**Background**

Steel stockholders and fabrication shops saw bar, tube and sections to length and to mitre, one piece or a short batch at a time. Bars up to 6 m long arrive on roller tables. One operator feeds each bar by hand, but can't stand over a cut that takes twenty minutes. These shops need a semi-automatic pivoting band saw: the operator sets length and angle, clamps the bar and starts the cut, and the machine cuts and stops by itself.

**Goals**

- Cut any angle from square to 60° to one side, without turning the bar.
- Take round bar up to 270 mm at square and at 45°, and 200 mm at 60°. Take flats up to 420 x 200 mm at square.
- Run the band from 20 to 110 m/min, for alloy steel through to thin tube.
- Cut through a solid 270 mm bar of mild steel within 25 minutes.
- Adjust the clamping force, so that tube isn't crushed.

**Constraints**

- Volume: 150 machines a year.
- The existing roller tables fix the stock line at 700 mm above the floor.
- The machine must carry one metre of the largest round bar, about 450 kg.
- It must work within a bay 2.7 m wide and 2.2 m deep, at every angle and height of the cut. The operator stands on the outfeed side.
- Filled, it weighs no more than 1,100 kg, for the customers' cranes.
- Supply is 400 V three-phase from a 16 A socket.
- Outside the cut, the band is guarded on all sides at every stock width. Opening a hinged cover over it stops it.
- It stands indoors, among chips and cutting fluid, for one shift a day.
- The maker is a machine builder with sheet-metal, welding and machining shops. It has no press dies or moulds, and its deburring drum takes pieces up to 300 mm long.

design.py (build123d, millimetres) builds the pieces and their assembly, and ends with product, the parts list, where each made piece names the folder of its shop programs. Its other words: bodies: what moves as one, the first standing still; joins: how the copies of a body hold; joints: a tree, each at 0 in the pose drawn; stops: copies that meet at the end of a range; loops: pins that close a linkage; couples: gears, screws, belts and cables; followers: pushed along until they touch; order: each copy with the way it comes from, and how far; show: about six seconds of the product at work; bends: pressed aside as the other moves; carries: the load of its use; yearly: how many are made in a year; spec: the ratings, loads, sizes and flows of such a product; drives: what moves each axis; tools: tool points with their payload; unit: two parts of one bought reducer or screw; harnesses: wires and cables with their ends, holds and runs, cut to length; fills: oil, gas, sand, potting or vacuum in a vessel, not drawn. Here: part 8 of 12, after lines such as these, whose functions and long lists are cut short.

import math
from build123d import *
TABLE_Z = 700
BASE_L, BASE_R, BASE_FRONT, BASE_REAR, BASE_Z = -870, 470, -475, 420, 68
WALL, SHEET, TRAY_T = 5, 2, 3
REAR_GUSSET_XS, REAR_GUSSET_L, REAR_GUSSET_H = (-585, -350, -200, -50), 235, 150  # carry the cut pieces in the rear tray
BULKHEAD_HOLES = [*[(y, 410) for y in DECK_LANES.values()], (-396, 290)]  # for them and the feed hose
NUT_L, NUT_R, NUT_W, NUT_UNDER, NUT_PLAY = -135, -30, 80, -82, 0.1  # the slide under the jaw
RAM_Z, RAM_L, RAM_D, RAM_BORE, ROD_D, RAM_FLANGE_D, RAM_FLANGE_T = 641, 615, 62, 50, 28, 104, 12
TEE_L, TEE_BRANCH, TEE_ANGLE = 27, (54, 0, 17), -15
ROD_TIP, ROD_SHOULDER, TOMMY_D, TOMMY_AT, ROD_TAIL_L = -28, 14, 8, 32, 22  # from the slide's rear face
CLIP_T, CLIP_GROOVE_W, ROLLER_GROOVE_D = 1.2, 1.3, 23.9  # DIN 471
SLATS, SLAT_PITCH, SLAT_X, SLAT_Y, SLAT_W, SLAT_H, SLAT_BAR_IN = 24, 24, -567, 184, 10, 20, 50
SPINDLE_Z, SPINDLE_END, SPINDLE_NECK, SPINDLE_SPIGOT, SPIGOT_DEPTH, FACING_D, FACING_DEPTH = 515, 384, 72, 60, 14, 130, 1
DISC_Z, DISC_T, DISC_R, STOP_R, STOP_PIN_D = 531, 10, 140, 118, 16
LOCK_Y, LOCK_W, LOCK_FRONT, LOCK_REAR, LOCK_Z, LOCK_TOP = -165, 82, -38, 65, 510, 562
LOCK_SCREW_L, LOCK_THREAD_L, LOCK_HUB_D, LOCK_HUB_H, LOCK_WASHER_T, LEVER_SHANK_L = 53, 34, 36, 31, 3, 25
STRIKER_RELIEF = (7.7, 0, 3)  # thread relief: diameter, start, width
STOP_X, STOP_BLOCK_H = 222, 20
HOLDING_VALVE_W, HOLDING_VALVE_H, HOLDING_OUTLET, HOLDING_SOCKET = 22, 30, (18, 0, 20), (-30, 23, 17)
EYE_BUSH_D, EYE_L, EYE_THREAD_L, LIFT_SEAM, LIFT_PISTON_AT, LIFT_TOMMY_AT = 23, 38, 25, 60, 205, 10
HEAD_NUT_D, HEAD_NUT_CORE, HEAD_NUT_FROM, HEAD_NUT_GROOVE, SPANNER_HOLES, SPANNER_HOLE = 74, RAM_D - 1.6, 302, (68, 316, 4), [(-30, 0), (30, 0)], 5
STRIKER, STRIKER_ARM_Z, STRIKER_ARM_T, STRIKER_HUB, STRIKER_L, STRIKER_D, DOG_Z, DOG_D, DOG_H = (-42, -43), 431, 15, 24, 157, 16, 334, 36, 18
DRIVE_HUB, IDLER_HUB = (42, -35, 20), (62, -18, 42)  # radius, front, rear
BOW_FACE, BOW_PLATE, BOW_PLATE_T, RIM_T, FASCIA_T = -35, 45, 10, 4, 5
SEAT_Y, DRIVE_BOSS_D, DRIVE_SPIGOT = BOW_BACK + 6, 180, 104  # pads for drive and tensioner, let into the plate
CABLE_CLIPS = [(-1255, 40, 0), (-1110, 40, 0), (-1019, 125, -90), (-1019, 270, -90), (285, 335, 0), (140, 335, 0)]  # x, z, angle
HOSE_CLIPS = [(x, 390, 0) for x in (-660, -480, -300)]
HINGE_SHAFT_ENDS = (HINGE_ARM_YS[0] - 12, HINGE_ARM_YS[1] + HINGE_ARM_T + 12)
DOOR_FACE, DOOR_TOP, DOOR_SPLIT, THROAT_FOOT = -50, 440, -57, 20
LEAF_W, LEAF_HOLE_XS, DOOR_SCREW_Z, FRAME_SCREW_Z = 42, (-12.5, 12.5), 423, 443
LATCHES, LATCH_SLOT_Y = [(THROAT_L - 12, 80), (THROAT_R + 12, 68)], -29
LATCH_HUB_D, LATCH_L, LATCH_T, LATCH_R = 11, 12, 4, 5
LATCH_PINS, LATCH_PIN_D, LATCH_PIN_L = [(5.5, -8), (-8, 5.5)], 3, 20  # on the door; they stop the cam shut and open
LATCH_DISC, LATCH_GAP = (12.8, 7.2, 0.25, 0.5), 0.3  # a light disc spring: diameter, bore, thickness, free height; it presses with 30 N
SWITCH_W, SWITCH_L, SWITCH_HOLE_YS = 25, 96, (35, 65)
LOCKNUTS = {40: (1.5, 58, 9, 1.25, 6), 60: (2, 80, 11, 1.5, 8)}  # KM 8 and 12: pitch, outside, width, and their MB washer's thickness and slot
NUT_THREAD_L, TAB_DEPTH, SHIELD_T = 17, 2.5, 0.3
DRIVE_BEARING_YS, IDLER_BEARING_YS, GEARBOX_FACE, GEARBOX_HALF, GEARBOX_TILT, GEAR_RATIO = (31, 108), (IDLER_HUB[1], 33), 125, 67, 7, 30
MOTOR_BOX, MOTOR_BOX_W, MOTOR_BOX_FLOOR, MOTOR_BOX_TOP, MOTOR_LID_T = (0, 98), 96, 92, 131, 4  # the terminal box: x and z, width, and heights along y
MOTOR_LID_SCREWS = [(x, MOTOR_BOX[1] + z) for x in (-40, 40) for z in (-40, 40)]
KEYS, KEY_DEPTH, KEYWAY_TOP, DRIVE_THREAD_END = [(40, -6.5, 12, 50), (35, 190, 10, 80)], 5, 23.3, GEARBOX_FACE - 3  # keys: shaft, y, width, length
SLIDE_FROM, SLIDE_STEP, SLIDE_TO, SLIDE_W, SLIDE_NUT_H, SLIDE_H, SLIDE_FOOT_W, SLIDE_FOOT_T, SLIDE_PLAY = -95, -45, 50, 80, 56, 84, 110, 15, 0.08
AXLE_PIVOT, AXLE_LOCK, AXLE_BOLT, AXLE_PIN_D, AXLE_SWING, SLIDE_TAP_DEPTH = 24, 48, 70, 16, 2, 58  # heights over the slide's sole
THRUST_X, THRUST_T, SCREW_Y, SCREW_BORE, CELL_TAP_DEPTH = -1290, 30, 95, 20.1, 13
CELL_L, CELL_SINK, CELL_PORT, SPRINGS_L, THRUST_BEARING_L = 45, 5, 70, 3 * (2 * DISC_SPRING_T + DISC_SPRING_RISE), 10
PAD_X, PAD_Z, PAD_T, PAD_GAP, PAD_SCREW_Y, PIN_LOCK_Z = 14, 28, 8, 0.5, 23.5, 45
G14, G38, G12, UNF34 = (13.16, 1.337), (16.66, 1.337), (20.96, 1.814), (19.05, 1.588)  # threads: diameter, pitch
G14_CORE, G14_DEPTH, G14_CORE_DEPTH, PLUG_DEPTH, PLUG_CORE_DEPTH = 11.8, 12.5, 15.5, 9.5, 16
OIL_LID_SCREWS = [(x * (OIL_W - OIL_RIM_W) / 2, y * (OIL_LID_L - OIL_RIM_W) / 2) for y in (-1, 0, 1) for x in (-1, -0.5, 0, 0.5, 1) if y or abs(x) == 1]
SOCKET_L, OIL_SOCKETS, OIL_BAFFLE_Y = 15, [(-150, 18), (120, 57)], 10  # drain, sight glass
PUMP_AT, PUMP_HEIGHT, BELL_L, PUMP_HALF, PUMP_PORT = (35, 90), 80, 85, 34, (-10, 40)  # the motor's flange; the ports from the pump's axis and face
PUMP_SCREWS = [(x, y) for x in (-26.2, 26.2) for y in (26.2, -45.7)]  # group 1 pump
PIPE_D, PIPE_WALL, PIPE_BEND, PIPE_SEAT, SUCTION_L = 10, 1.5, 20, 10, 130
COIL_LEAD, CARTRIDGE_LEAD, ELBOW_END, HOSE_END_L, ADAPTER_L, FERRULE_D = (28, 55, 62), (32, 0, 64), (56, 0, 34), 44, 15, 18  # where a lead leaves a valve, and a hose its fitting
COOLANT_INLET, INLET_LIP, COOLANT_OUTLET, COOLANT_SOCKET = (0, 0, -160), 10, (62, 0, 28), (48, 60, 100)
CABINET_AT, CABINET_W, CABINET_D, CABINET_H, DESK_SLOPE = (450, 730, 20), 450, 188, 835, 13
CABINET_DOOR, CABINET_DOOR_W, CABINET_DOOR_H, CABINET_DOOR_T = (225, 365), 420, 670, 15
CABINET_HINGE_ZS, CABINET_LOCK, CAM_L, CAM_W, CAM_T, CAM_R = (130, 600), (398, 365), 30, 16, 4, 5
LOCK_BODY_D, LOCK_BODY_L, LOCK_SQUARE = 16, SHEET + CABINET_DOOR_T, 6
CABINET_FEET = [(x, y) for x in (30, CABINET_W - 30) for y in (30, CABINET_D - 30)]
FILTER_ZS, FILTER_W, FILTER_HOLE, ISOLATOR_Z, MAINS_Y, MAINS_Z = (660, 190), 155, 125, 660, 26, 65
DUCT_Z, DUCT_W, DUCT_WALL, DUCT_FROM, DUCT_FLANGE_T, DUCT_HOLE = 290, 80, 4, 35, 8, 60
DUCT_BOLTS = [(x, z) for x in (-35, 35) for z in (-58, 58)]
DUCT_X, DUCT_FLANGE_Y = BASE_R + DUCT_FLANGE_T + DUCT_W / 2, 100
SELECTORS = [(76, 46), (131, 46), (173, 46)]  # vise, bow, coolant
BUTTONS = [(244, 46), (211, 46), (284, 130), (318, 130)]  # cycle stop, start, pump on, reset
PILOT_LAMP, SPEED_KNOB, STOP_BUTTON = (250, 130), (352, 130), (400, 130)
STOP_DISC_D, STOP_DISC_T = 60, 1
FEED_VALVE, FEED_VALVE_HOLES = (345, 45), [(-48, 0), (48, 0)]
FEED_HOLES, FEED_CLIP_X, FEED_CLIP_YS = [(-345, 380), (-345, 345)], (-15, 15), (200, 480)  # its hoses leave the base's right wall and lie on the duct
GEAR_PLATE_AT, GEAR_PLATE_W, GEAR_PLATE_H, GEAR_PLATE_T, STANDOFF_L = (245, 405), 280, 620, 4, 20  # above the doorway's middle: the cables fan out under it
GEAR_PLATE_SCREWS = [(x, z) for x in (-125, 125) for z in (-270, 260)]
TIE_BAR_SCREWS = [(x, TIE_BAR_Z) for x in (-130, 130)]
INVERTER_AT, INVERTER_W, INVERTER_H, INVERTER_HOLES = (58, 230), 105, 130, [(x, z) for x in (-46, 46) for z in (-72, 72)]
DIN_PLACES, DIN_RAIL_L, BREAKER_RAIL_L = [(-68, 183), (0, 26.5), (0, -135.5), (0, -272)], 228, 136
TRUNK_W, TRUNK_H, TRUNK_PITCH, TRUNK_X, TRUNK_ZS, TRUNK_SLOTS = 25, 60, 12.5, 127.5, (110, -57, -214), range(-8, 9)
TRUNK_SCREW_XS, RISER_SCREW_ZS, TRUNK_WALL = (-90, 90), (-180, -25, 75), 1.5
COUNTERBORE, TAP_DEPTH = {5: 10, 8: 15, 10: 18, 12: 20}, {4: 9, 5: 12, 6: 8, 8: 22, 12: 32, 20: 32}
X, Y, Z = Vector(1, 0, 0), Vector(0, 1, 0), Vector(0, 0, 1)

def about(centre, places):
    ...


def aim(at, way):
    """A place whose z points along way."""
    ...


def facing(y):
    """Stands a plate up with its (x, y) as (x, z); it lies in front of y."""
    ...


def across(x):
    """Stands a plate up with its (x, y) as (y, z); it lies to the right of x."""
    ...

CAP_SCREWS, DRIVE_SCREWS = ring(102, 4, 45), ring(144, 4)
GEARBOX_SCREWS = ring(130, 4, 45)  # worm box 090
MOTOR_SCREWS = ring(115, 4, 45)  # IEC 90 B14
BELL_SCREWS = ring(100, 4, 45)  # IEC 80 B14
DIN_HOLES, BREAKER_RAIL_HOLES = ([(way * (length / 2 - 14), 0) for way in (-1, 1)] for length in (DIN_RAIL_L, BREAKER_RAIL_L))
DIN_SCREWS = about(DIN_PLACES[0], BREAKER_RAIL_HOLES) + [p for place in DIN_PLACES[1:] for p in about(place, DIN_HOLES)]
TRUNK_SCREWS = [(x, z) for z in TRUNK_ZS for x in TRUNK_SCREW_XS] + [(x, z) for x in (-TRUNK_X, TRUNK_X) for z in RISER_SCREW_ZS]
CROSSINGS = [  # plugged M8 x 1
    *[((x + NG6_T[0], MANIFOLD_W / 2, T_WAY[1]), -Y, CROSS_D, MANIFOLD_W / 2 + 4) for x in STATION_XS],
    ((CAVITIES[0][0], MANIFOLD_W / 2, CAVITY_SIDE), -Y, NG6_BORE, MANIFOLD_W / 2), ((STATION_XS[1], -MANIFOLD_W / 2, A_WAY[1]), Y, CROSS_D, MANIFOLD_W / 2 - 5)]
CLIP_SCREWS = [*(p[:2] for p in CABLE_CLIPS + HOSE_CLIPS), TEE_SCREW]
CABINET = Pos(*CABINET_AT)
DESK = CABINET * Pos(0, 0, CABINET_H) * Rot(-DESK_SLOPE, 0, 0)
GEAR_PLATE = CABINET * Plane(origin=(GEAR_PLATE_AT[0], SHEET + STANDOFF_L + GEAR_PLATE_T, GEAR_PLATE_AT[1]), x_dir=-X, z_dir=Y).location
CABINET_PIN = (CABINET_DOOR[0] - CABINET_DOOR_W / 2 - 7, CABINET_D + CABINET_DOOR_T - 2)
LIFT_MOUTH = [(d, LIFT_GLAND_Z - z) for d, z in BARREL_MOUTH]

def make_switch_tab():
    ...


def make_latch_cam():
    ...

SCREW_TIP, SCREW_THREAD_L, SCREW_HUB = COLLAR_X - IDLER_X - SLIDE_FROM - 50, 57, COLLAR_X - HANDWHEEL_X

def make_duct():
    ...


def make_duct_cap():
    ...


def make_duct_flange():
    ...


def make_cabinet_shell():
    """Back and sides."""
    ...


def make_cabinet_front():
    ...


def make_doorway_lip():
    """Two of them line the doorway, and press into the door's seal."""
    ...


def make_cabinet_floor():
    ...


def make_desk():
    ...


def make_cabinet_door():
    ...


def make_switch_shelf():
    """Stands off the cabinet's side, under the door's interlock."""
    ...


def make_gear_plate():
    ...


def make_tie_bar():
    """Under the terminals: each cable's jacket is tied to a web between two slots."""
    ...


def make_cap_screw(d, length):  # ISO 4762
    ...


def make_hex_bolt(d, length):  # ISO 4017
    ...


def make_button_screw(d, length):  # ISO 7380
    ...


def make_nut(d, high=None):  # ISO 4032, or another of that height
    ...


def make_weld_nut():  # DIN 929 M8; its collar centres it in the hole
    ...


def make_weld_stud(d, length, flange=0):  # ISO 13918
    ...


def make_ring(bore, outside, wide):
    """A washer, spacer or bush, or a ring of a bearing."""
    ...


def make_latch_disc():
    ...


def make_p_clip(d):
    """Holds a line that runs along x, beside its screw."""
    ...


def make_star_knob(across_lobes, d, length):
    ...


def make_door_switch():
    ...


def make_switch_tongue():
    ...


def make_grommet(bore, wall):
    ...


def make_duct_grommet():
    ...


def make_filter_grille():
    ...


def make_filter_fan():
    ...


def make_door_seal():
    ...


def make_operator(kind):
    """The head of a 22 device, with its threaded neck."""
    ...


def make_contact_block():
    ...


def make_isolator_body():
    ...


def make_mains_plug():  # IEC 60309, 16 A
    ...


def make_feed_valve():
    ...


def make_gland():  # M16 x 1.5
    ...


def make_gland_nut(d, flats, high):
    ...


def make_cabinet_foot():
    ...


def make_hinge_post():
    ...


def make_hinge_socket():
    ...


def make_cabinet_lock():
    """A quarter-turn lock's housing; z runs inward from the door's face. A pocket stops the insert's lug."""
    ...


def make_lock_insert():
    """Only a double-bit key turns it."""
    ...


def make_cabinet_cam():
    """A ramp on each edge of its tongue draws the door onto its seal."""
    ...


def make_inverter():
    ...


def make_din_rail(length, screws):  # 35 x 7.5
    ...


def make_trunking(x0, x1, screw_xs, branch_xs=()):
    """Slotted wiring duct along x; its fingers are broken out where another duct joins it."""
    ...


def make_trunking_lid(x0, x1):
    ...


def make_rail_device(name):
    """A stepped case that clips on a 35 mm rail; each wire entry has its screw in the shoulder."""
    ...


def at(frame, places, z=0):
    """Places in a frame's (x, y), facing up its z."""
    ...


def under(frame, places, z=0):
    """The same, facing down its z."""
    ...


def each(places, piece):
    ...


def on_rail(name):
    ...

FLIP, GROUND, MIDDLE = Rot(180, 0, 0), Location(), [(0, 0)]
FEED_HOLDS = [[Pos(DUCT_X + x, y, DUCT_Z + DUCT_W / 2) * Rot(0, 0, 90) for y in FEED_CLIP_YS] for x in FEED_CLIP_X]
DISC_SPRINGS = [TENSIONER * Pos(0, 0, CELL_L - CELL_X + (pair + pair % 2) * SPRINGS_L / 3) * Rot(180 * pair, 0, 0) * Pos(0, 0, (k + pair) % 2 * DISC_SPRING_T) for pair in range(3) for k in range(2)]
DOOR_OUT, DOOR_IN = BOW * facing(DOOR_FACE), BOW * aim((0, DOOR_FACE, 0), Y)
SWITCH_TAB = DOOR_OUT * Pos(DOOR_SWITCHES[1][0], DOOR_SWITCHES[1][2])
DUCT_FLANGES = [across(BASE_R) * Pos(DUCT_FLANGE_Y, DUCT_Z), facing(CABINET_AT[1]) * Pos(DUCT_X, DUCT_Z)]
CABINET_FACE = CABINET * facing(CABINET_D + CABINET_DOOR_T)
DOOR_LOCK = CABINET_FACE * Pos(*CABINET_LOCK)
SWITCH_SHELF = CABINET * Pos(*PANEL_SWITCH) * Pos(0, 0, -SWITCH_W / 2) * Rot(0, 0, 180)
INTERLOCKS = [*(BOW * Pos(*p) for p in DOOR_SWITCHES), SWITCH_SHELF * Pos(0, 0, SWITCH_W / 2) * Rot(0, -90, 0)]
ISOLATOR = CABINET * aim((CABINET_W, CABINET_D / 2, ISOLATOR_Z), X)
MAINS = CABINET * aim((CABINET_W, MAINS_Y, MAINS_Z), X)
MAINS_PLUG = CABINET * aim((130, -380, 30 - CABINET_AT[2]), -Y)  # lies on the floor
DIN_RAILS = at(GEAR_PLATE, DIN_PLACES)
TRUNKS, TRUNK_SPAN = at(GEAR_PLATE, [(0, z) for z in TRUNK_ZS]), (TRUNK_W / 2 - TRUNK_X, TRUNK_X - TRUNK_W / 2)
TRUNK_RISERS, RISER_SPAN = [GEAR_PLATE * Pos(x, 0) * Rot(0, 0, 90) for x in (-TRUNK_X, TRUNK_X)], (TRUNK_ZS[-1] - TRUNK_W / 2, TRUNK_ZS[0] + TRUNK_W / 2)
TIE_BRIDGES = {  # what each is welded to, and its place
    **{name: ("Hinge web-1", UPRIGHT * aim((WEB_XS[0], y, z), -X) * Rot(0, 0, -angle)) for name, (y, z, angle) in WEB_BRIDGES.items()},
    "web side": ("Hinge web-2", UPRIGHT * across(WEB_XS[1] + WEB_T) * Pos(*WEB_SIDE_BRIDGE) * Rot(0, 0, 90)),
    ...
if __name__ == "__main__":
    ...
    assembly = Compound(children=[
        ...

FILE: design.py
        *each(at(DOOR_OUT, LATCHES), make_star_knob(32, 6, 30)),  # Latch knob
        *each(under(DOOR_OUT, LATCHES, DOOR_FACE - LATCH_SLOT_Y - LATCH_T / 2), make_nut(6)),  # Nut M6
        *each(under(DOOR_OUT, LATCHES, (LATCH_DISC[3] - LATCH_GAP) / 2 - SHEET), make_latch_disc()),  # Latch washer
        *each([place * Rot(0, 0, angle) for place, angle in zip(under(DOOR_OUT, LATCHES, -SHEET), (0, 180))], make_latch_cam()),  # Latch cam
        *each([pin for place, angle in zip(at(DOOR_OUT, LATCHES), (0, 180)) for pin in under(place * Rot(0, 0, angle), LATCH_PINS, -SHEET - 1)], make_weld_stud(LATCH_PIN_D, LATCH_PIN_L, 1)),  # Latch pin
        *each(INTERLOCKS, make_door_switch()),  # Door switch
        *each([switch * aim((way * SWITCH_W / 2, y, 0), X * way) for switch, way in zip(INTERLOCKS, (-1, 1, 1)) for y in SWITCH_HOLE_YS], make_cap_screw(4, 30)),  # Door switch screw
        *each([switch * Pos(0, -13, 0) for switch in INTERLOCKS], make_switch_tongue()),  # Switch tongue
        SWITCH_TAB * make_switch_tab(),  # Switch tab-1
        *each(at(SWITCH_TAB, [(0, -7), (0, 7)], SHEET), make_button_screw(4, 8)),  # Button screw M4x8

        Pos(DUCT_X, 0, DUCT_Z) * make_duct(),  # Duct-1
        facing(DUCT_FROM) * Pos(DUCT_X, DUCT_Z) * make_duct_cap(),  # Duct cap-1
        *each(DUCT_FLANGES, make_duct_flange()),  # Duct flange
        *each([place for flange in DUCT_FLANGES for place in at(flange, DUCT_BOLTS, DUCT_FLANGE_T)], make_hex_bolt(8, 20)),  # Hex bolt M8x20
        *each(under(DUCT_FLANGES[0], DUCT_BOLTS, -WALL), make_weld_nut()),  # Weld nut M8
        *each(under(DUCT_FLANGES[1], DUCT_BOLTS, -SHEET), make_nut(8)),  # Nut M8
        *each([flange * Pos(0, 0, -t) for flange, t in zip(DUCT_FLANGES, (WALL, SHEET))], make_duct_grommet()),  # Duct grommet
        *each(under(across(BASE_R), FEED_HOLES), make_grommet(13, WALL)),  # Wall grommet
        *each([hold for holds in FEED_HOLDS for hold in holds], make_p_clip(11)),  # Hose holder
        *each([hold * Pos(0, 0, CLIP_T) for holds in FEED_HOLDS for hold in holds], make_button_screw(5, 10)),  # Button screw M5x10
        CABINET * make_cabinet_shell(),  # Cabinet shell-1
        CABINET * facing(CABINET_D) * make_cabinet_front(),  # Cabinet front-1
        *each([CABINET * facing(CABINET_D) * Pos(*CABINET_DOOR) * Rot(0, 0, angle) for angle in (0, 180)], make_doorway_lip()),  # Doorway lip
        CABINET * make_cabinet_floor(),  # Cabinet floor-1
        SWITCH_SHELF * make_switch_shelf(),  # Switch shelf-1
        DESK * make_desk(),  # Desk-1
        *each(at(CABINET, CABINET_FEET, RIM_T), make_weld_nut()),  # Weld nut M8
        *each(at(CABINET, CABINET_FEET), make_cabinet_foot()),  # Cabinet foot
        CABINET_FACE * make_cabinet_door(),  # Cabinet door-1
        CABINET_FACE * Pos(*CABINET_DOOR, SHEET) * make_door_seal(),  # Door seal-1
        *each([CABINET * Pos(*CABINET_PIN, z) for z in CABINET_HINGE_ZS], make_hinge_post()),  # Hinge post
        *each([CABINET * Pos(*CABINET_PIN, z) for z in CABINET_HINGE_ZS], make_hinge_socket()),  # Hinge socket
        DOOR_LOCK * make_cabinet_lock(),  # Cabinet lock-1
        DOOR_LOCK * make_lock_insert(),  # Lock insert-1
        DOOR_LOCK * Pos(0, 0, SHEET) * make_gland_nut(16, 22, 5),  # Locknut M16
        DOOR_LOCK * Pos(0, 0, LOCK_BODY_L) * make_cabinet_cam(),  # Cabinet cam-1
        DOOR_LOCK * Pos(0, 0, LOCK_BODY_L + CAM_T) * make_button_screw(4, 8),  # Button screw M4x8
        CABINET * aim((0, CABINET_D / 2, FILTER_ZS[0]), -X) * make_filter_grille(),  # Filter grille-1
        CABINET * aim((CABINET_W, CABINET_D / 2, FILTER_ZS[1]), X) * make_filter_fan(),  # Filter fan-1
        *each(at(DESK, SELECTORS), make_operator("selector")),  # Selector
        *each(at(DESK, SELECTORS, -SHEET), make_contact_block()),  # Selector contacts
        DESK * Pos(*BUTTONS[0]) * make_operator("button"),  # Red button-1
        *each(at(DESK, BUTTONS[1:]), make_operator("button")),  # Button
        *each(at(DESK, BUTTONS, -SHEET), make_contact_block()),  # Button contacts
        DESK * Pos(*PILOT_LAMP) * make_operator("lamp"),  # Pilot lamp-1
        DESK * Pos(*PILOT_LAMP, -SHEET) * make_contact_block(),  # Lamp holder-1
        DESK * Pos(*SPEED_KNOB) * make_operator("dial"),  # Speed knob-1
        DESK * Pos(*SPEED_KNOB, -SHEET) * make_contact_block(),  # Potentiometer-1
        DESK * Pos(*STOP_BUTTON) * make_ring(22.5, STOP_DISC_D, STOP_DISC_T),  # Stop disc-1
        DESK * Pos(*STOP_BUTTON, STOP_DISC_T) * make_operator("stop"),  # Stop button-1
        DESK * Pos(*STOP_BUTTON, -SHEET) * make_contact_block(),  # Stop contacts-1
        ISOLATOR * make_operator("isolator"),  # Isolator-1
        ISOLATOR * Pos(0, 0, -SHEET) * make_isolator_body(),  # Isolator body-1
        MAINS * make_gland(),  # Mains gland-1
        MAINS * Pos(0, 0, -SHEET) * FLIP * make_gland_nut(16, 22, 5),  # Locknut M16
        MAINS_PLUG * make_mains_plug(),  # Mains plug-1
        DESK * Pos(*FEED_VALVE) * make_feed_valve(),  # Feed valve-1
        *each(under(DESK, about(FEED_VALVE, FEED_VALVE_HOLES), -SHEET), make_cap_screw(6, 12)),  # Socket screw M6x12
        GEAR_PLATE * make_gear_plate(),  # Gear plate-1
        GEAR_PLATE * make_tie_bar(),  # Tie bar-1
        *each(under(GEAR_PLATE, GEAR_PLATE_SCREWS + TIE_BAR_SCREWS, -GEAR_PLATE_T), make_ring(6, 14, STANDOFF_L)),  # Standoff
        *each(at(GEAR_PLATE, GEAR_PLATE_SCREWS + TIE_BAR_SCREWS), make_cap_screw(6, 12)),  # Socket screw M6x12
        GEAR_PLATE * Pos(*INVERTER_AT) * make_inverter(),  # Inverter-1
        *each(at(GEAR_PLATE, about(INVERTER_AT, INVERTER_HOLES), 4), make_button_screw(4, 8)),  # Button screw M4x8
        DIN_RAILS[0] * make_din_rail(BREAKER_RAIL_L, BREAKER_RAIL_HOLES),  # Breaker rail-1
        *each(DIN_RAILS[1:], make_din_rail(DIN_RAIL_L, DIN_HOLES)),  # DIN rail
        *each(at(GEAR_PLATE, DIN_SCREWS, 1), make_button_screw(4, 8)),  # Button screw M4x8
        *each(TRUNKS, make_trunking(*TRUNK_SPAN, TRUNK_SCREW_XS)),  # Trunking
        *each([trunk * Pos(0, 0, TRUNK_H) for trunk in TRUNKS], make_trunking_lid(*TRUNK_SPAN)),  # Trunking lid
        *each(TRUNK_RISERS, make_trunking(*RISER_SPAN, RISER_SCREW_ZS, TRUNK_ZS)),  # Riser trunking
        *each([riser * Pos(0, 0, TRUNK_H) for riser in TRUNK_RISERS], make_trunking_lid(*RISER_SPAN)),  # Riser lid
        *each(at(GEAR_PLATE, TRUNK_SCREWS, TRUNK_WALL), make_button_screw(4, 8)),  # Button screw M4x8
        on_rail("Saw breaker-1") * make_rail_device("Saw breaker"),  # Saw breaker-1
        on_rail("Pump breaker-1") * make_rail_device("Pump breaker"),  # Pump breaker-1
        on_rail("Power supply-1") * make_rail_device("Power supply"),  # Power supply-1
        on_rail("Control breaker-1") * make_rail_device("Control breaker"),  # Control breaker-1
        on_rail("Phase relay-1") * make_rail_device("Phase relay"),  # Phase relay-1
        on_rail("Oil starter-1") * make_rail_device("Oil starter"),  # Oil starter-1
        on_rail("Coolant starter-1") * make_rail_device("Coolant starter"),  # Coolant starter-1
        on_rail("Safety relay-1") * make_rail_device("Safety relay"),  # Safety relay-1
        on_rail("Output relays-1") * make_rail_device("Output relays"),  # Output relays-1
        on_rail("Controller-1") * make_rail_device("Controller"),  # Controller-1
        on_rail("Terminal row-1") * make_rail_device("Terminal row"),  # Terminal row-1
        *each([on_rail("Earth terminals-1"), on_rail("Earth terminals-2")], make_rail_device("Earth terminals")),  # Earth terminals
    ])


# ======== Parts list
GREY, BLUE, BLACK, YELLOW, SLATE = "#8f8f96 paint", "#0a57b4 paint", "black paint", "#f5cd0a paint", "dark grey paint"
STEEL, ZINC, BLACKENED, KNOB, RUBBER = "steel", "zinc steel", "blackened steel", "black plastic", "black rubber"
S235, S355, DC01, C45, IRON, DUCTILE, NBR = "mild steel S235", "structural steel S355", "steel DC01", "steel C45", "cast iron", "ductile iron", "rubber NBR"
COMMON = {  # standard parts that serve in several places
    "Socket screw M6x12": "Pointer screw, Rail stop, Guide stop, Keeper screw, Feed valve screw, Gear plate screw, Tie bar screw",
    "Socket screw M6x16": "Oil lid screw, Coolant pump screw, Cap screw", "Socket screw M6x20": "Bell screw, Gear pump screw",
    "Socket screw M8x30": "Vise barrel screw, Roller bracket screw, Lock jaw screw, Guide head screw", "Socket screw M8x25": "Swivel screw, Track screw",
    "Button screw M4x8": "Motor lid screw, Handle screw, Tongue screw, Cam screw, Inverter screw, DIN rail screw, Trunking screw",
    "Button screw M5x10": "Panel screw, Hatch screw, Rear tray screw, Pump plate screw, Clip screw, Door leaf screw, Feed clip screw",
    "Set screw M4x12": "Castor pin screw, Pad jack", "Set screw M6x10": "Conduit screw, Striker arm screw, Collar screw, Guide pin screw, Back pin screw", "Cross pin": "Lever pin, Handwheel pin",
    "Set screw M8x20": "Stop pin screw, Jack screw", "Set screw M10x20": "Pedestal screw, Coolant plug", "Locknut M16": "Cabinet lock nut, Gland nut",
    "Socket screw M5x20": "Junction box screw, Pad screw", "Socket screw M6x50": "Load cell screw", "Brush screw": "Brush screw, Heel screw", "Socket screw M12x30": "Fixed jaw screw, Rail screw",
    "Hose end": "Ram hose end, Feed hose end", "Hose elbow": "Feed elbow, Ram elbow", "Hose holder": "Coolant hose holder, Feed hose holder",
    "Weld nut M8": "Left wall nut, Floor nut, Right wall nut, Foot nut", "Washer M8": "Table washer, Track washer, Chute washer, Brush washer",
    "Hex bolt M8x16": "Side chute bolt, Pump motor bolt, Chute bolt", "Hex bolt M8x20": "Oil tank bolt, Trip screw, Motor bolt, Brush bolt, Duct bolt", "Hex bolt M10x25": "Drive housing bolt, Gearbox bolt, Shaft cover bolt",
    "Nut M4": "Limit switch nut, Sleeve nut", "Nut M6": "Earth nut, Latch nut", "Nut M8": "Port nut, Trip nut, Duct nut", "Washer M12": "Jaw washer, Tracking washer",
    "Wall grommet": "Grommet, Bulkhead grommet, Backbone grommet, Feed grommet",
    "Grease nipple": "Slide nipple, Bearing nipple, Gib nipple", "Pressure gauge": "Pump gauge, Vise gauge, Tension gauge", "Bearing cone": "Hinge cone, Drive cone, Idler cone",
    "Bearing cup": "Hinge cup, Drive cup, Idler cup"}
pieces, bodies, counts, copies = {}, {"frame": []}, {}, {}


def listed(name, on, entry):
    """on: the body of each copy, in the order of their numbers."""
    piece = next((part for part, uses in COMMON.items() if name in uses.split(", ")), name)
    pieces[piece], copies[name] = pieces.get(piece, {}) | entry, []
    for k, body in enumerate([on] if isinstance(on, str) else on, 1):
        counts[piece] = counts.get(piece, 0) + 1
        copies[f"{name}-{k}"] = copy = [f"{piece}-{counts[piece]}"]
        copies[name] += copy
        bodies.setdefault(body, []).extend(copy)


def made(name, on, material=S235, finish=GREY, **more):
    listed(name, on, {"folder": name.lower().replace(" ", "_"), "material": material, "finish": finish, **more})


def bought(name, on, what, **more):
    listed(name, on, {"bought": what, **more})


def thread(male, d, pitch, start, way, length):
    return {"male": male, "d": d, "pitch": pitch, "from": Vector(*start), "to": Vector(*start) + way * length}


def stud(d, pitch, length, start=(0, 0, 0), way=-Z):
    return [thread(True, d, pitch, start, way, length)]


def tapped(d, pitch, length, places=((0, 0, 0),), way=Z):
    return [thread(False, d, pitch, p, way, length) for p in places]


FRAME, SWIVEL, HEAD, BOTH_GUIDES, BOTH_DOORS = ["frame"], ["carrier"], ["bow"], ["guide", "bow"], ["idler door", "drive door"]
GUIDE_PAIRS, LEAVES = ["guide"] * 2 + HEAD * 2, ["idler door"] * 4 + ["drive door"] * 2
BARRELS, RAMS, CAPPED, NUTTED = ["frame", "lift barrel"], ["jaw", "lift rod"], HEAD * 2 + ["idler wheel"], SWIVEL * 2 + ["drive wheel", "tension slide"]
SIDE_ROLLERS, BACK_ROLLERS = ([f"{name} roller {k + 1}" for k in range(n)] for name, n in (("side", 4), ("back", 2)))
LEAF_PAIRS = [door for door in LEAVES for _ in LEAF_HOLE_XS]

for name, n in {"Front wall": 1, "Rear wall": 1, "Left wall": 1, "Right wall": 1, "Base floor": 1, "Bulkhead": 2, "Deck": 1, "Deck rib": 1, "Pan front": 1, "Pan side": 1, "Pan rim": 1,
                "Drain lip": 1, "Tank runner": 2, "Tank stop": 1, "Foot beam": 2, "Tray gusset": 2, "Tray bar": 1, "Bed pad": 2, "Lock post": 1, "Drip tray": 1, "Rear tray": 1,
                "Oil tank": 1, "Oil tank front": 1, "Oil tank end": 1, "Oil baffle": 1, "Oil tank skid": 2, "Oil tank rim": 1, "Oil tank lid": 1, "Return pipe": 1, "Tank handle": 1, "Pump plate": 1,
                "Bed front": 1, "Bed rear": 1, "Bed nose": 1, "Bed tail": 1, "Bed sole": 2, "Table bar": 2, "Duct": 1, "Duct cap": 1, "Duct flange": 2, "Cabinet floor": 1}.items():
    made(name, FRAME * n)
for name in ("Cable tray", "Coolant tank", "Coolant tank end", "Coolant tank face", "Weir", "Chip box", "Cabinet shell", "Cabinet front", "Desk"):
    made(name, FRAME, DC01)
for name in ("Access panel", "Tank hatch", "Port cover", "Side chute", "Chute stay"):
    made(name, FRAME, DC01, BLUE)
made("Rear gusset", FRAME * len(REAR_GUSSET_XS))
made("Deck lug", FRAME)
made("Upper lock jaw", FRAME, S355)
made("Lower lock jaw", FRAME, S355, threads=tapped(16, 2, DISC_Z - LOCK_Z))
made("Drain screen", FRAME, DC01, ZINC)
bought("Levelling bolt", FRAME * 2, "ISO4017 M16x80", finish=BLACKENED)
bought("Rear levelling bolt", FRAME * 2, "ISO4017 M16x60", finish=BLACKENED)
bought("Levelling nut", FRAME * 4, "weld nut DIN 929 M16", material=S235, finish=GREY, threads=tapped(16, 2, 13))
bought("Panel screw", FRAME * 4, "ISO7380 M5x10", finish=ZINC)
bought("Hatch screw", FRAME * 4, "ISO7380 M5x10", finish=ZINC)
bought("Port stud", FRAME * 3, "weld stud M8 x 12", material=S235, finish=STEEL, threads=stud(8, 1.25, 12, way=Z))

bought("Port nut", FRAME * 3, "ISO4032 M8")
bought("Tray washer", FRAME * 2, "mudguard washer 8.4 x 30 x 1.5", material=S235, finish=ZINC)
bought("Tray screw", FRAME * 2, "ISO7380 M8x16", finish=ZINC)
bought("Rear tray screw", FRAME * 3, "ISO7380 M5x10", finish=ZINC)
bought("Side chute bolt", FRAME * 3, "ISO4017 M8x16", finish=ZINC)
for name, n in {"Left wall nut": 3, "Floor nut": 4, "Right wall nut": 4, "Foot nut": 4}.items():
    bought(name, FRAME * n, "weld nut DIN 929 M8", material=S235, finish=GREY, threads=tapped(8, 1.25, 6.5, [(0, 0, -0.9)]))
bought("Grommet", FRAME * 2, "rubber grommet 24 x 13 for a 5 wall", material=NBR, finish=RUBBER)
bought("Bulkhead grommet", FRAME * len(BULKHEAD_HOLES), "rubber grommet 24 x 13 for a 5 wall", material=NBR, finish=RUBBER)
made("Tie bridge", HEAD * 3 + SWIVEL * 2 + FRAME * (len(TIE_BRIDGES) - 5), DC01)
bought("Conduit gland", FRAME, "90 degree curved conduit gland M50 x 1.5 for conduit 54", material="PA6", finish=KNOB, threads=stud(50, 1.5, 14))
bought("Conduit nut", FRAME, "gland locknut M50 x 1.5", material="PA6", finish=KNOB, threads=tapped(50, 1.5, 7))
EARTHED = FRAME * 3 + ["cabinet door"]
bought("Earth stud", EARTHED, "flanged earthing weld stud M6 x 12", material=S235, finish="copper", threads=stud(6, 1, 12, way=Z))
bought("Earth washer", EARTHED, "toothed lock washer DIN 6798 A 6.4", material="spring steel", finish=ZINC)
bought("Earth nut", EARTHED, "ISO4032 M6")

made("Lid gasket", FRAME, NBR, RUBBER)
bought("Oil lid screw", FRAME * len(OIL_LID_SCREWS), "ISO4762 M6x16")
bought("Oil tank bolt", FRAME * 4, "ISO4017 M8x20")
bought("Tank socket", FRAME * 4, "weld-on half coupling G1/2", material=S235, finish=GREY, threads=tapped(*G12, SOCKET_L))
bought("Drain plug", FRAME * 2, "screw plug DIN 908 G1/2 with captive seal", material=S235, finish=ZINC, threads=stud(*G12, 10))
bought("Sight glass", FRAME * 2, "level sight glass G1/2", finish="aluminium", grams=20, threads=stud(*G12, 10))
bought("Filler cap", FRAME, "filler breather M20 x 1.5", finish=KNOB, grams=40, threads=stud(20, 1.5, 12))
PUMP_MOTOR, OIL_PUMP = "induction motor IEC 80 B34, 400 V 750 W, 4 poles, with M12 power connector", "hydraulic gear pump, group 1, 3.7 cm3"
bought("Pump motor case", FRAME, PUMP_MOTOR, finish="#12468c paint", grams=7000, threads=tapped(6, 1, 12, [(*p, 0) for p in BELL_SCREWS], -Z))
bought("Pump motor shaft", "pump rotor", PUMP_MOTOR, finish=STEEL, grams=3000)
bought("Pump motor bolt", FRAME * 4, "ISO4017 M8x16")
bought("Pump coupling", "pump rotor", "jaw coupling 19, keyed bores 19 and 10", finish="aluminium", grams=160)
bought("Bell housing", FRAME, "bell housing IEC 80 B14 to group 1", finish="aluminium", grams=550, threads=tapped(6, 1, 12, [(*p, BELL_L) for p in PUMP_SCREWS], -Z))
bought("Bell screw", FRAME * 4, "ISO4762 M6x20")
bought("Gear pump", FRAME, OIL_PUMP, finish="aluminium", grams=1000, threads=tapped(*G14, G14_DEPTH, [(-PUMP_HALF, *PUMP_PORT)], X) + tapped(*G38, G14_DEPTH, [(PUMP_HALF, *PUMP_PORT)], -X))
bought("Gear pump shaft", "pump rotor", OIL_PUMP, finish=STEEL, grams=130)
bought("Gear pump screw", FRAME * 4, "ISO4762 M6x20")
bought("Suction elbow", FRAME, "adjustable street elbow G3/8", material=S235, finish=ZINC, threads=stud(*G38, 10) + tapped(*G38, G14_DEPTH, [(24, 0, 20)], -X))
bought("Suction pipe", FRAME, "pipe nipple G3/8 x 130", material=S235, finish=STEEL, threads=stud(*G38, 12, way=Z) + stud(*G38, 12, (0, 0, SUCTION_L)))
bought("Suction grommet", FRAME, "rubber grommet 24 x 16 for an 8 wall", material=NBR, finish=RUBBER)
bought("Strainer", FRAME, "suction strainer G3/8, 90 micron", finish="stainless steel", grams=80, threads=tapped(*G38, G14_DEPTH, way=-Z))
bought("Pipe union", FRAME * 2, "cutting-ring stud coupling 10 L, G1/4", material=S235, finish=ZINC, threads=stud(*G14, 10))
made("Pressure pipe", FRAME, S235, ZINC)
made("Manifold", FRAME, "aluminium 6061-T6", "aluminium")
bought("Manifold screw", FRAME * 4, "ISO4762 M8x80")
bought("Return O-ring", FRAME, "ORING 14x2", material=NBR)
bought("Gallery plug", FRAME * 2, "screw plug DIN 908 G1/4 with captive seal", material=S235, finish=ZINC, threads=stud(*G14, 10))
bought("Crossing plug", FRAME * len(CROSSINGS), "taper screw plug DIN 906 M8 x 1", material=S235, finish=ZINC, threads=stud(8, 1, 8))
bought("Check valve", FRAME * 2, "pilot-operated check valve in line A for hydraulic oil, NG6 sandwich", finish=BLACKENED, grams=900)
bought("Reducing valve", FRAME, "pressure reducing valve for hydraulic oil, 10 to 50 bar, NG6 sandwich", finish=BLACKENED, grams=1200)
bought("Directional valve", FRAME, "4/3 solenoid valve NG6, centre P shut, A and B to T, 24 V 30 W, with M12 lead", finish=SLATE, grams=1950)
bought("Lift valve", FRAME, "4/2 solenoid valve NG6, at rest P shut, A and B to T; switched P to A, B to T; 24 V 30 W, with M12 lead", finish=SLATE, grams=1450)
bought("Vise valve screw", FRAME * 4, "valve stack bolt M5 x 130, 10.9", material=C45, finish=BLACKENED, threads=stud(5, 0.8, 22, (0, 0, -130), Z))
bought("Lift valve screw", FRAME * 4, "ISO4762 M5x90")
bought("Relief valve", FRAME, "relief valve cartridge 08 with solenoid unloading, normally open, 55 bar when switched, 24 V 18 W, with M12 lead", finish=BLACK, grams=380, threads=stud(*UNF34, 10))
bought("Lowering valve", FRAME, "2/2 poppet solenoid valve cartridge 08, normally closed, tight both ways, 24 V 18 W, with M12 lead", finish=BLACK, grams=330, threads=stud(*UNF34, 10))
bought("Pump gauge", FRAME, "pressure gauge 63, 100 bar, G1/4", finish="stainless steel", grams=210, threads=stud(*G14, 10))
bought("Pressure switch", FRAME, "pressure switch 5 to 50 bar, G1/4, 24 V", finish=ZINC, grams=90, threads=stud(*G14, 10))
for name, on in (("Ram hose end", FRAME * 2 + ["lift barrel"]), ("Feed hose end", FRAME)):
    bought(name, on, "crimped hose fitting G1/4, DN6", finish=ZINC, grams=55, threads=stud(*G14, 10))
for name, on in (("Feed elbow", FRAME * 3), ("Ram elbow", FRAME * 2 + ["lift barrel"] + FRAME * 2)):
    bought(name, on, "hose elbow fitting with swivel nut G1/4, DN6", finish=ZINC, grams=70, threads=tapped(*G14, 8, [(0, 0, ADAPTER_L - 8)]))
bought("Junction box", FRAME, "junction box with six M12 connectors and one M17", finish=KNOB, grams=220)
bought("Junction box screw", FRAME * 2, "ISO4762 M5x20")
bought("Clinch nut", FRAME * 4, "CLINCH M5")
bought("Pump plate screw", FRAME * 4, "ISO7380 M5x10")
bought("Coolant pump", FRAME, "immersion coolant pump 400 V 120 W, with M12 power connector", finish=BLACK, grams=4200, threads=tapped(*G38, G14_DEPTH, [COOLANT_OUTLET], -X))
bought("Coolant pump screw", FRAME * 4, "ISO4762 M6x16")
bought("Hose tail", FRAME, "hose tail G3/8 x 8", material="brass C360", finish="brass", threads=stud(*G38, 10))
bought("Inlet strainer", FRAME, "snap-in suction strainer 20", material="PP", finish=KNOB)
bought("Hose clip", FRAME + HEAD * 3 + BOTH_GUIDES, "worm-drive hose clip 8 to 12", material="stainless steel 304", finish="stainless steel")

made("Bed top", FRAME, S355, STEEL)
made("Cutting table", FRAME, S355, STEEL)
made("Fixed jaw", FRAME, C45, STEEL)
bought("Bed bolt", FRAME * 4, "ISO4017 M12x40")
bought("Table washer", FRAME * 4, "ISO7089 M8")
bought("Table screw", FRAME * 4, "ISO4762 M8x50")
bought("Dowel", FRAME * 4, "ISO2338 10x20")
bought("Fixed jaw screw", FRAME * 4, "ISO4762 M12x30")
for name, n in {"Moving jaw": 1, "Jaw foot": 1, "Jaw rib": 2}.items():
    made(name, ["jaw"] * n, S355, BLACK)
made("Vise slide", "jaw", DUCTILE, STEEL, threads=tapped(20, 1.5, TAP_DEPTH[20], [(NUT_L, 0, RAM_Z - TABLE_Z)], X))
bought("Slide nipple", ["jaw"] * 2, "grease nipple DIN 71412 A M6", material=S235, finish=ZINC, threads=stud(6, 1, 5.5))
made("Slide wiper", ["jaw"] * 2, NBR, RUBBER)
made("Wiper plate", ["jaw"] * 2, DC01, ZINC)
bought("Wiper screw", ["jaw"] * 4, "ISO4762 M4x12")
bought("Jaw washer", ["jaw"] * 2, "ISO7089 M12")
bought("Jaw screw", ["jaw"] * 2, "ISO4762 M12x50", finish=ZINC)
for name in ("Vise barrel", "Barrel flange", "Barrel cap"):
    made(name, FRAME, S355, BLACK)
made("Port boss", sorted(BARRELS * 2), S355, BLACK)
made("Rod gland", BARRELS, DUCTILE, STEEL)
bought("Rod seal", BARRELS, "rod lip seal 28 x 36 x 6", material=NBR, finish=RUBBER)
bought("Rod wiper", BARRELS, "press-in rod wiper 28 x 36 x 5", material=NBR, finish=RUBBER)
bought("Gland O-ring", BARRELS, "ORING 46x2.5", material=NBR)
made("Vise rod", "jaw", C45, "chrome", threads=stud(20, 1.5, ROD_SHOULDER - 3 - ROD_TIP, (0, 0, ROD_TIP), Z))
bought("Rod nut", "jaw", "thin nut ISO 8675 M20 x 1.5", material=S235, finish=ZINC, threads=tapped(20, 1.5, 10))
made("Piston", RAMS, DUCTILE, STEEL)
bought("Piston seal", RAMS, "double-acting piston seal 50 x 41 x 6.5", material=NBR, finish=RUBBER)
bought("Piston O-ring", RAMS, "ORING 18x2", material=NBR)
bought("Piston nut", RAMS, "self-locking nut ISO 10512 M16 x 1.5", material=S235, finish=ZINC, threads=tapped(16, 1.5, 19.6))
bought("Vise barrel screw", FRAME * 4, "ISO4762 M8x30", finish=BLACKENED)
bought("Gauge tee", FRAME, "hydraulic tee G1/4 with gauge adapter", finish=ZINC, grams=110, threads=stud(*G14, 10) + tapped(*G14, 10.5, [(0, 0, TEE_L)], -Z) + tapped(*G14, 12, [TEE_BRANCH], -X))
bought("Hose adapter", FRAME * 2 + ["lift barrel"] + FRAME * 5, "hydraulic double nipple G1/4 with captive seal", finish=ZINC, grams=30, threads=stud(*G14, 10) + stud(*G14, 10, (0, 0, ADAPTER_L)))
bought("Vise gauge", FRAME, "pressure gauge 63, 100 bar, G1/4", finish="stainless steel", grams=210, threads=stud(*G14, 10))
made("Roller", "roller", S355, "chrome")
made("Roller shaft", FRAME, C45, BLACKENED)
bought("Roller bearing inner", FRAME * 2, "BEARING 6005")
bought("Roller bearing outer", ["roller"] * 2, "BEARING 6005")
bought("Roller circlip", FRAME * 2, "circlip DIN 471 25 x 1.2", material="spring steel", finish=BLACKENED)
made("Roller bracket", FRAME * 2, S235, BLACKENED)
bought("Roller bracket screw", FRAME * 2, "ISO4762 M8x30")
bought("Roller screw", FRAME * 2, "ISO4762 M8x55", finish=BLACKENED)
for name, n in {"Chute side": 2, "Chute apron": 1, "Slat bar": 2, "Slat": SLATS}.items():
    made(name, FRAME * n, S235, "#2a2a2c paint")
bought("Chute bolt", FRAME * 2, "ISO4017 M8x16")

BEARING_40, BEARING_60 = "taper roller bearing 30208", "taper roller bearing 32012"
made("Swivel housing", FRAME, IRON)
bought("Swivel seal", FRAME, "shaft seal DIN 3760 72 x 95 x 10", material=NBR, finish=RUBBER)
bought("Bearing nipple", FRAME + HEAD + CAPPED, "grease nipple DIN 71412 A M6", material=S235, finish=ZINC, threads=stud(6, 1, 5.5))
bought("Swivel screw", FRAME * 6, "ISO4762 M8x25")
bought("Swivel cone", SWIVEL * 2, BEARING_60, finish=STEEL, grams=380)
bought("Swivel cup", FRAME * 2, BEARING_60, finish=STEEL, grams=210)
made("Swivel spindle", SWIVEL, C45, STEEL, threads=stud(60, 2, NUT_THREAD_L, (0, 0, SPINDLE_END - SPINDLE_Z), Z))
bought("Grease shield", SWIVEL, "sealing washer for bearing 32012", material=DC01, finish=ZINC)
for nut, washer, on, d in (("Swivel nut", "Swivel lock washer", SWIVEL, 60), ("Bearing nut", "Lock washer", NUTTED, 40)):
    pitch, _, wide, t, _ = LOCKNUTS[d]
    bought(nut, on, f"locknut KM {d // 5}", material=C45, finish=STEEL, threads=tapped(d, pitch, wide, [(0, 0, t)]))
    bought(washer, on, f"lock washer MB {d // 5}", material=DC01, finish=STEEL)
made("Lock disc", SWIVEL, S355, BLACKENED)
bought("Spindle screw", SWIVEL * 6, "ISO4762 M10x60")
bought("Lock jaw screw", FRAME * 2, "ISO4762 M8x30")
made("Mitre stop pin", FRAME, C45, BLACKENED)
bought("Stop pin screw", FRAME, "ISO4026 M8x20")
bought("Lever washer", FRAME, "ISO7089 M16")
made("Lock screw", "lock lever", "alloy steel 42CrMo4", ZINC, threads=stud(16, 2, LOCK_THREAD_L, (0, 0, -LOCK_SCREW_L), Z))
made("Lock lever", "lock lever", C45, "chrome")
bought("Lever pin", "lock lever", "slotted spring pin ISO 8752 5 x 36", material="spring steel", finish=BLACKENED)
made("Track", FRAME, S355, BLACKENED)
bought("Track washer", FRAME * 5, "ISO7089 M8")
bought("Track screw", FRAME * 5, "ISO4762 M8x25", finish=ZINC)
for name, n in {"Carrier": 1, "Pedestal": 1, "Carrier leg": 1, "Fork plate": 1, "Fork cheek": 2, "Switch post": 1, "Foot lug": 2}.items():
    made(name, SWIVEL * n)
made("Stop block", SWIVEL, threads=tapped(12, 1.75, STOP_BLOCK_H))
bought("Conduit end", SWIVEL, "swivel end sleeve for corrugated conduit 54", material="PA6", finish=KNOB, grams=60)
bought("Conduit screw", SWIVEL, "ISO4026 M6x10")
made("Castor", "castor", C45, BLACKENED)
bought("Castor bush", ["castor"] * 2, "wrapped plain bush 12 x 14 x 15", material="phosphor bronze", finish="brass")
bought("Castor pin", SWIVEL, "ISO2338 12x60")
bought("Castor pin screw", SWIVEL * 2, "ISO4026 M4x12")
bought("Stop bolt", SWIVEL, "ISO4017 M12x75", finish=ZINC)
bought("Stop nut", SWIVEL, "ISO4032 M12")
made("Mitre pointer", SWIVEL, DC01, ZINC)
bought("Pointer screw", SWIVEL, "ISO4762 M6x12")
bought("Chute washer", FRAME * 2, "ISO7089 M8")

made("Hinge shaft", SWIVEL, C45, STEEL, threads=[thread(True, 40, 1.5, (0, 0, end), way, NUT_THREAD_L - 3) for end, way in zip(HINGE_SHAFT_ENDS, (Z, -Z))])
bought("Pedestal screw", SWIVEL * 2, "ISO4026 M10x20")
for name, inner, outer in (("Hinge", "carrier", "bow"), ("Drive", "drive wheel", "bow"), ("Idler", "tension slide", "idler wheel")):
    bought(f"{name} cone", [inner] * 2, BEARING_40, finish=STEEL, grams=280)
    bought(f"{name} cup", [outer] * 2, BEARING_40, finish=STEEL, grams=140)
bought("Hinge seal", HEAD * 2, "shaft seal DIN 3760 40 x 72 x 7", material=NBR, finish=RUBBER)
bought("Wheel seal", HEAD + ["idler wheel"], "shaft seal DIN 3760 50 x 80 x 8", material=NBR, finish=RUBBER)
made("Bearing cap", CAPPED)
bought("Cap screw", [body for body in CAPPED for _ in CAP_SCREWS], "ISO4762 M6x16")
for name in ("Lift cap", "Foot eye", "Switch bracket"):
    made(name, "lift barrel", S355, BLACK)
NUT_GRIP = LIFT_MOUTH[0][1] - HEAD_NUT_FROM
made("Lift barrel", "lift barrel", S355, BLACK, threads=stud(RAM_D, 1.5, NUT_GRIP, (0, 0, HEAD_NUT_FROM), Z))
made("Head nut", "lift barrel", C45, BLACKENED, threads=tapped(RAM_D, 1.5, NUT_GRIP, [(0, 0, HEAD_NUT_FROM)]))
bought("Holding valve", "lift barrel", "load-holding poppet solenoid valve G1/4 for hydraulic oil, banjo body, normally closed, 24 V 14 W, with M12 connector", finish=BLACK, grams=380,
       threads=stud(*G14, 10) + tapped(*G14, G14_DEPTH, [HOLDING_OUTLET], -X))
bought("Eye bush", "lift barrel", "wrapped plain bush 20 x 23 x 30", material="phosphor bronze", finish="brass")
made("Lift rod", "lift rod", C45, "chrome", threads=stud(20, 1.5, EYE_THREAD_L - 3, (0, 0, -EYE_THREAD_L), Z))
made("Stop tube", "lift rod", S355, STEEL)
bought("Rod eye", "lift rod", "rod eye M20 x 1.5, bore 20", finish=ZINC, grams=420, threads=tapped(20, 1.5, EYE_THREAD_L + 1, [(0, 0, -EYE_L)]))
made("Cylinder pin", SWIVEL + HEAD, C45, ZINC)
bought("Pin circlip", SWIVEL + HEAD, "circlip DIN 471 20 x 1.2", material="spring steel", finish=BLACKENED)
for case, on, mover, what in (("Height switch", "lift barrel", "Switch lever", "roller lever"), ("Cut end switch", "carrier", "Switch plunger", "roller plunger")):
    bought(case, on, f"limit switch with {what} 24 V, pre-wired", finish="dark grey plastic", grams=75)
    bought(mover, mover.lower(), f"limit switch with {what} 24 V, pre-wired", finish=KNOB, grams=10)
bought("Limit switch screw", ["lift barrel"] * 2 + SWIVEL * 2, "ISO4762 M4x40")
bought("Limit switch nut", ["lift barrel"] * 2 + SWIVEL * 2, "ISO4032 M4")
made("Striker arm", "lift rod", threads=tapped(10, 1.5, STRIKER_ARM_T, [(math.hypot(*STRIKER), 0, 0)]))
bought("Striker arm screw", "lift rod", "ISO4026 M6x10")
made("Striker bar", "lift rod", C45, BLACKENED, threads=stud(10, 1.5, STRIKER_ARM_T - STRIKER_RELIEF[2], (0, 0, STRIKER_ARM_T)))
made("Height dog", "lift rod", C45, BLACKENED)
bought("Dog knob", "lift rod", "star knob screw 20, M6 x 12", finish=KNOB, grams=9, threads=stud(6, 1, 12))

for name, n in {"Bow plate": 1, "Top rim": 1, "Idler rim": 1, "Drive rim": 1, "Idler wall": 1, "Throat wall": 1, "Mouth plate": 1, "Gap strip": 1, "Blade channel": 1, "Fascia": 1, "Backbone": 1, "Backbone cap": 2, "Rail post": 2, "Rail pad": 2,
                "Front hinge arm": 1, "Rear hinge arm": 1, "Hinge web": 2, "Head lug": 2, "Idler rib": 1, "Thrust rib": 1, "Drive rib": 2,
                "Idler spout": 1, "Drive spout": 1, "Thrust block": 1, "Drive boss": 1, "Slide bed": 1}.items():
    made(name, HEAD * n)
bought("Trip screw", HEAD, "ISO4017 M8x20")
bought("Trip nut", HEAD, "ISO4032 M8")
made("Nameplate", HEAD, "aluminium 5052-H32", BLACK)
bought("Nameplate cap", HEAD * 2, "self-adhesive end cap for a sign 46 x 3", material="ABS", finish="chrome")
bought("Drain hose", HEAD, "rubber hose 24 x 3.5", material=NBR, finish=RUBBER)
bought("Backbone grommet", HEAD * 2, "rubber grommet 24 x 13 for a 5 wall", material=NBR, finish=RUBBER)
bought("Cable clip", HEAD * len(CABLE_CLIPS), "P-clip DIN 3016, 6 x 12", material=DC01, finish=ZINC)
bought("Coolant hose holder", HEAD * len(HOSE_CLIPS), "P-clip DIN 3016, 11 x 12", material=DC01, finish=ZINC)
bought("Clip screw", HEAD * len(CLIP_SCREWS), "ISO7380 M5x10")
made("Drive housing", HEAD, IRON)
bought("Drive housing bolt", HEAD * 4, "ISO4017 M10x25")
made("Drive shaft", "drive wheel", "alloy steel 42CrMo4", STEEL, threads=stud(40, 1.5, NUT_THREAD_L, (0, 0, DRIVE_THREAD_END)))
bought("Wheel key", "drive wheel", "parallel key DIN 6885 A 12 x 8 x 50", material=C45, finish=STEEL)
bought("Gear key", "drive wheel", "parallel key DIN 6885 A 10 x 8 x 80", material=C45, finish=STEEL)
made("Drive wheel", "drive wheel", IRON, SLATE)
made("End washer", "drive wheel", C45, BLACKENED)
bought("End bolt", "drive wheel", "ISO10642 M12x35")
WORM_BOX, BLADE_MOTOR = "worm gearbox 090, 30:1, IEC 90 B14 input", "induction motor IEC 90L B14, 400 V 1500 W, 4 poles"
bought("Gearbox case", HEAD, WORM_BOX, finish=BLUE, grams=8500, threads=[thread(False, 10, 1.5, (x, way * GEARBOX_HALF, z), Y * -way, 18) for way in (-1, 1) for x, z in GEARBOX_SCREWS])
bought("Worm wheel", "drive wheel", WORM_BOX, finish=STEEL, grams=3300)
bought("Worm", "rotor", WORM_BOX, finish=STEEL, grams=1400)
bought("Gearbox bolt", HEAD * 4, "ISO4017 M10x25")
bought("Shaft cover", HEAD, "hollow shaft cover, size 090", material="PA6-GF30", finish=KNOB)
bought("Shaft cover bolt", HEAD * 2, "ISO4017 M10x25")
bought("Motor case", HEAD, BLADE_MOTOR, finish="#12468c paint", grams=11400,
       threads=tapped(8, 1.25, 14, [(*p, 0) for p in MOTOR_SCREWS]) + tapped(4, 0.7, TAP_DEPTH[4], [(x, MOTOR_BOX_TOP, z) for x, z in MOTOR_LID_SCREWS], -Y))
bought("Motor lid", HEAD, BLADE_MOTOR, finish="#12468c paint", grams=100)
bought("Motor lid screw", HEAD * len(MOTOR_LID_SCREWS), "ISO7380 M4x8")
bought("Motor shaft", "rotor", BLADE_MOTOR, finish=STEEL, grams=5000)
bought("Motor bolt", HEAD * 4, "ISO4017 M8x20")
made("Idler wheel", "idler wheel", IRON, SLATE)
made("Idler axle", "tension slide", "alloy steel 42CrMo4", STEEL, threads=stud(40, 1.5, NUT_THREAD_L - 3, (0, 0, IDLER_HUB[1] + 2)))
made("Tension slide", "tension slide", DUCTILE, STEEL, threads=tapped(20, 2.5, SLIDE_TAP_DEPTH, [(SLIDE_FROM, 0, SCREW_Y - SEAT_Y)], X))
for name, what in (("Axle pin", "ISO2338 16x80"), ("Tracking washer", "ISO7089 M12"), ("Tracking bolt", "ISO4017 M12x55"), ("Tracking lock screw", "ISO4026 M10x35"), ("Tracking lock nut", "ISO4032 M10")):
    bought(name, "tension slide", what)
made("Gib", HEAD * 2, C45, BLACKENED)
bought("Gib nipple", HEAD * 2, "grease nipple DIN 71412 A M6", material=S235, finish=ZINC, threads=stud(6, 1, 5.5))
bought("Gib screw", HEAD * 6, "ISO4762 M10x45")
bought("Load cell", HEAD, "hydraulic ring load cell 16 kN with pressure switch 24 V and M12 connector", finish=BLACK, grams=1500, threads=tapped(*G14, 12, [(0, -CELL_PORT, CELL_L / 2)], Y))
bought("Load cell screw", HEAD * 2, "ISO4762 M6x50")
bought("Tension gauge", HEAD, "pressure gauge 63, 100 bar, G1/4", finish="stainless steel", grams=210, threads=stud(*G14, 10))
bought("Disc spring", HEAD * len(DISC_SPRINGS), "disc spring DIN 2093 A 40 x 20.4 x 2.25", material="spring steel", finish=BLACKENED)
for name, on in (("Thrust bearing", "bow"), ("Thrust washer", "handwheel")):
    bought(name, on, "thrust ball bearing 51104", finish=STEEL, grams=20)
made("Tension screw", "handwheel", C45, BLACKENED, threads=stud(20, 2.5, SCREW_THREAD_L, (0, 0, SCREW_TIP), Z))
bought("Set collar", "handwheel", "set collar DIN 705 A 20", material=S235, finish=ZINC, threads=tapped(6, 1, 6, [(10, 0, 7)], X))
bought("Collar screw", "handwheel", "ISO4026 M6x10")
bought("Handwheel", "handwheel", "three-spoke handwheel 180, bore 16", finish=KNOB, grams=480)
bought("Handwheel pin", "handwheel", "slotted spring pin ISO 8752 5 x 36", material="spring steel", finish=BLACKENED)
bought("Blade", HEAD, "bimetal saw band 3970 x 27 x 0.9", material="spring steel", finish=STEEL, grams=720, flexible=True)
bought("Chip brush", "brush", "wire wheel brush 50 x 12, bore 8", material="brass C260", finish="brass", flexible=True)
bought("Brush screw", HEAD, "shoulder screw ISO 7379 8 x 12", material=C45, finish=BLACKENED, threads=stud(6, 1, 11))
made("Brush post", HEAD, S235, ZINC)
bought("Brush washer", HEAD, "ISO7089 M8")
bought("Brush bolt", HEAD, "ISO4017 M8x20")

made("Guide rail", HEAD, C45, STEEL)
bought("Rail screw", HEAD * 2, "ISO4762 M12x30")
bought("Jack screw", HEAD * 4, "ISO4026 M8x20", finish=BLACKENED)
bought("Rail stop", HEAD, "ISO4762 M6x12", finish=ZINC)
bought("Guide stop", HEAD, "ISO4762 M6x12")
made("Rail scale", HEAD, "brass C260", "brass")
for name in ("Guide arm", "Arm hook", "Arm foot", "Arm gusset"):
    made(name, BOTH_GUIDES, S235, BLACK)
bought("Keeper screw", GUIDE_PAIRS, "ISO4762 M6x12")
made("Clamp plate", BOTH_GUIDES, C45, BLACKENED)
bought("Heel screw", BOTH_GUIDES, "shoulder screw ISO 7379 8 x 12")
bought("Guide knob", ["guide knob", "bow"], "star knob screw 63, M12 x 70", finish=KNOB, grams=110, threads=stud(12, 1.75, 70))
made("Guide head", BOTH_GUIDES, C45, STEEL)
bought("Guide head screw", GUIDE_PAIRS, "ISO4762 M8x30")
made("Guide pin", GUIDE_PAIRS, C45, STEEL)
bought("Side bearing inner", GUIDE_PAIRS, "BEARING 6000")
bought("Side bearing outer", SIDE_ROLLERS, "BEARING 6000")
bought("Guide pin clip", GUIDE_PAIRS, "DIN6799 8")
bought("Guide pin screw", GUIDE_PAIRS, "ISO4026 M6x10", finish=BLACKENED)
bought("Back bearing inner", BOTH_GUIDES, "BEARING 608")
bought("Back bearing outer", BACK_ROLLERS, "BEARING 608")
bought("Back bearing pin", BOTH_GUIDES, "ISO2338 8x60")
bought("Back pin screw", BOTH_GUIDES, "ISO4026 M6x10")
bought("Carbide pad", GUIDE_PAIRS, "carbide-faced guide pad 24 x 16 x 8", finish=STEEL, grams=28, threads=tapped(5, 0.8, 6.5, [(0, 0, PAD_T)], -Z))
bought("Pad screw", GUIDE_PAIRS, "ISO4762 M5x20")
bought("Pad jack", GUIDE_PAIRS, "ISO4026 M4x12")
bought("Nozzle", BOTH_GUIDES, "jointed coolant nozzle, M10", finish="#f04a1e plastic", grams=15, threads=stud(10, 1.5, 8, way=-X))
bought("Coolant plug", BOTH_GUIDES, "ISO4026 M10x20")
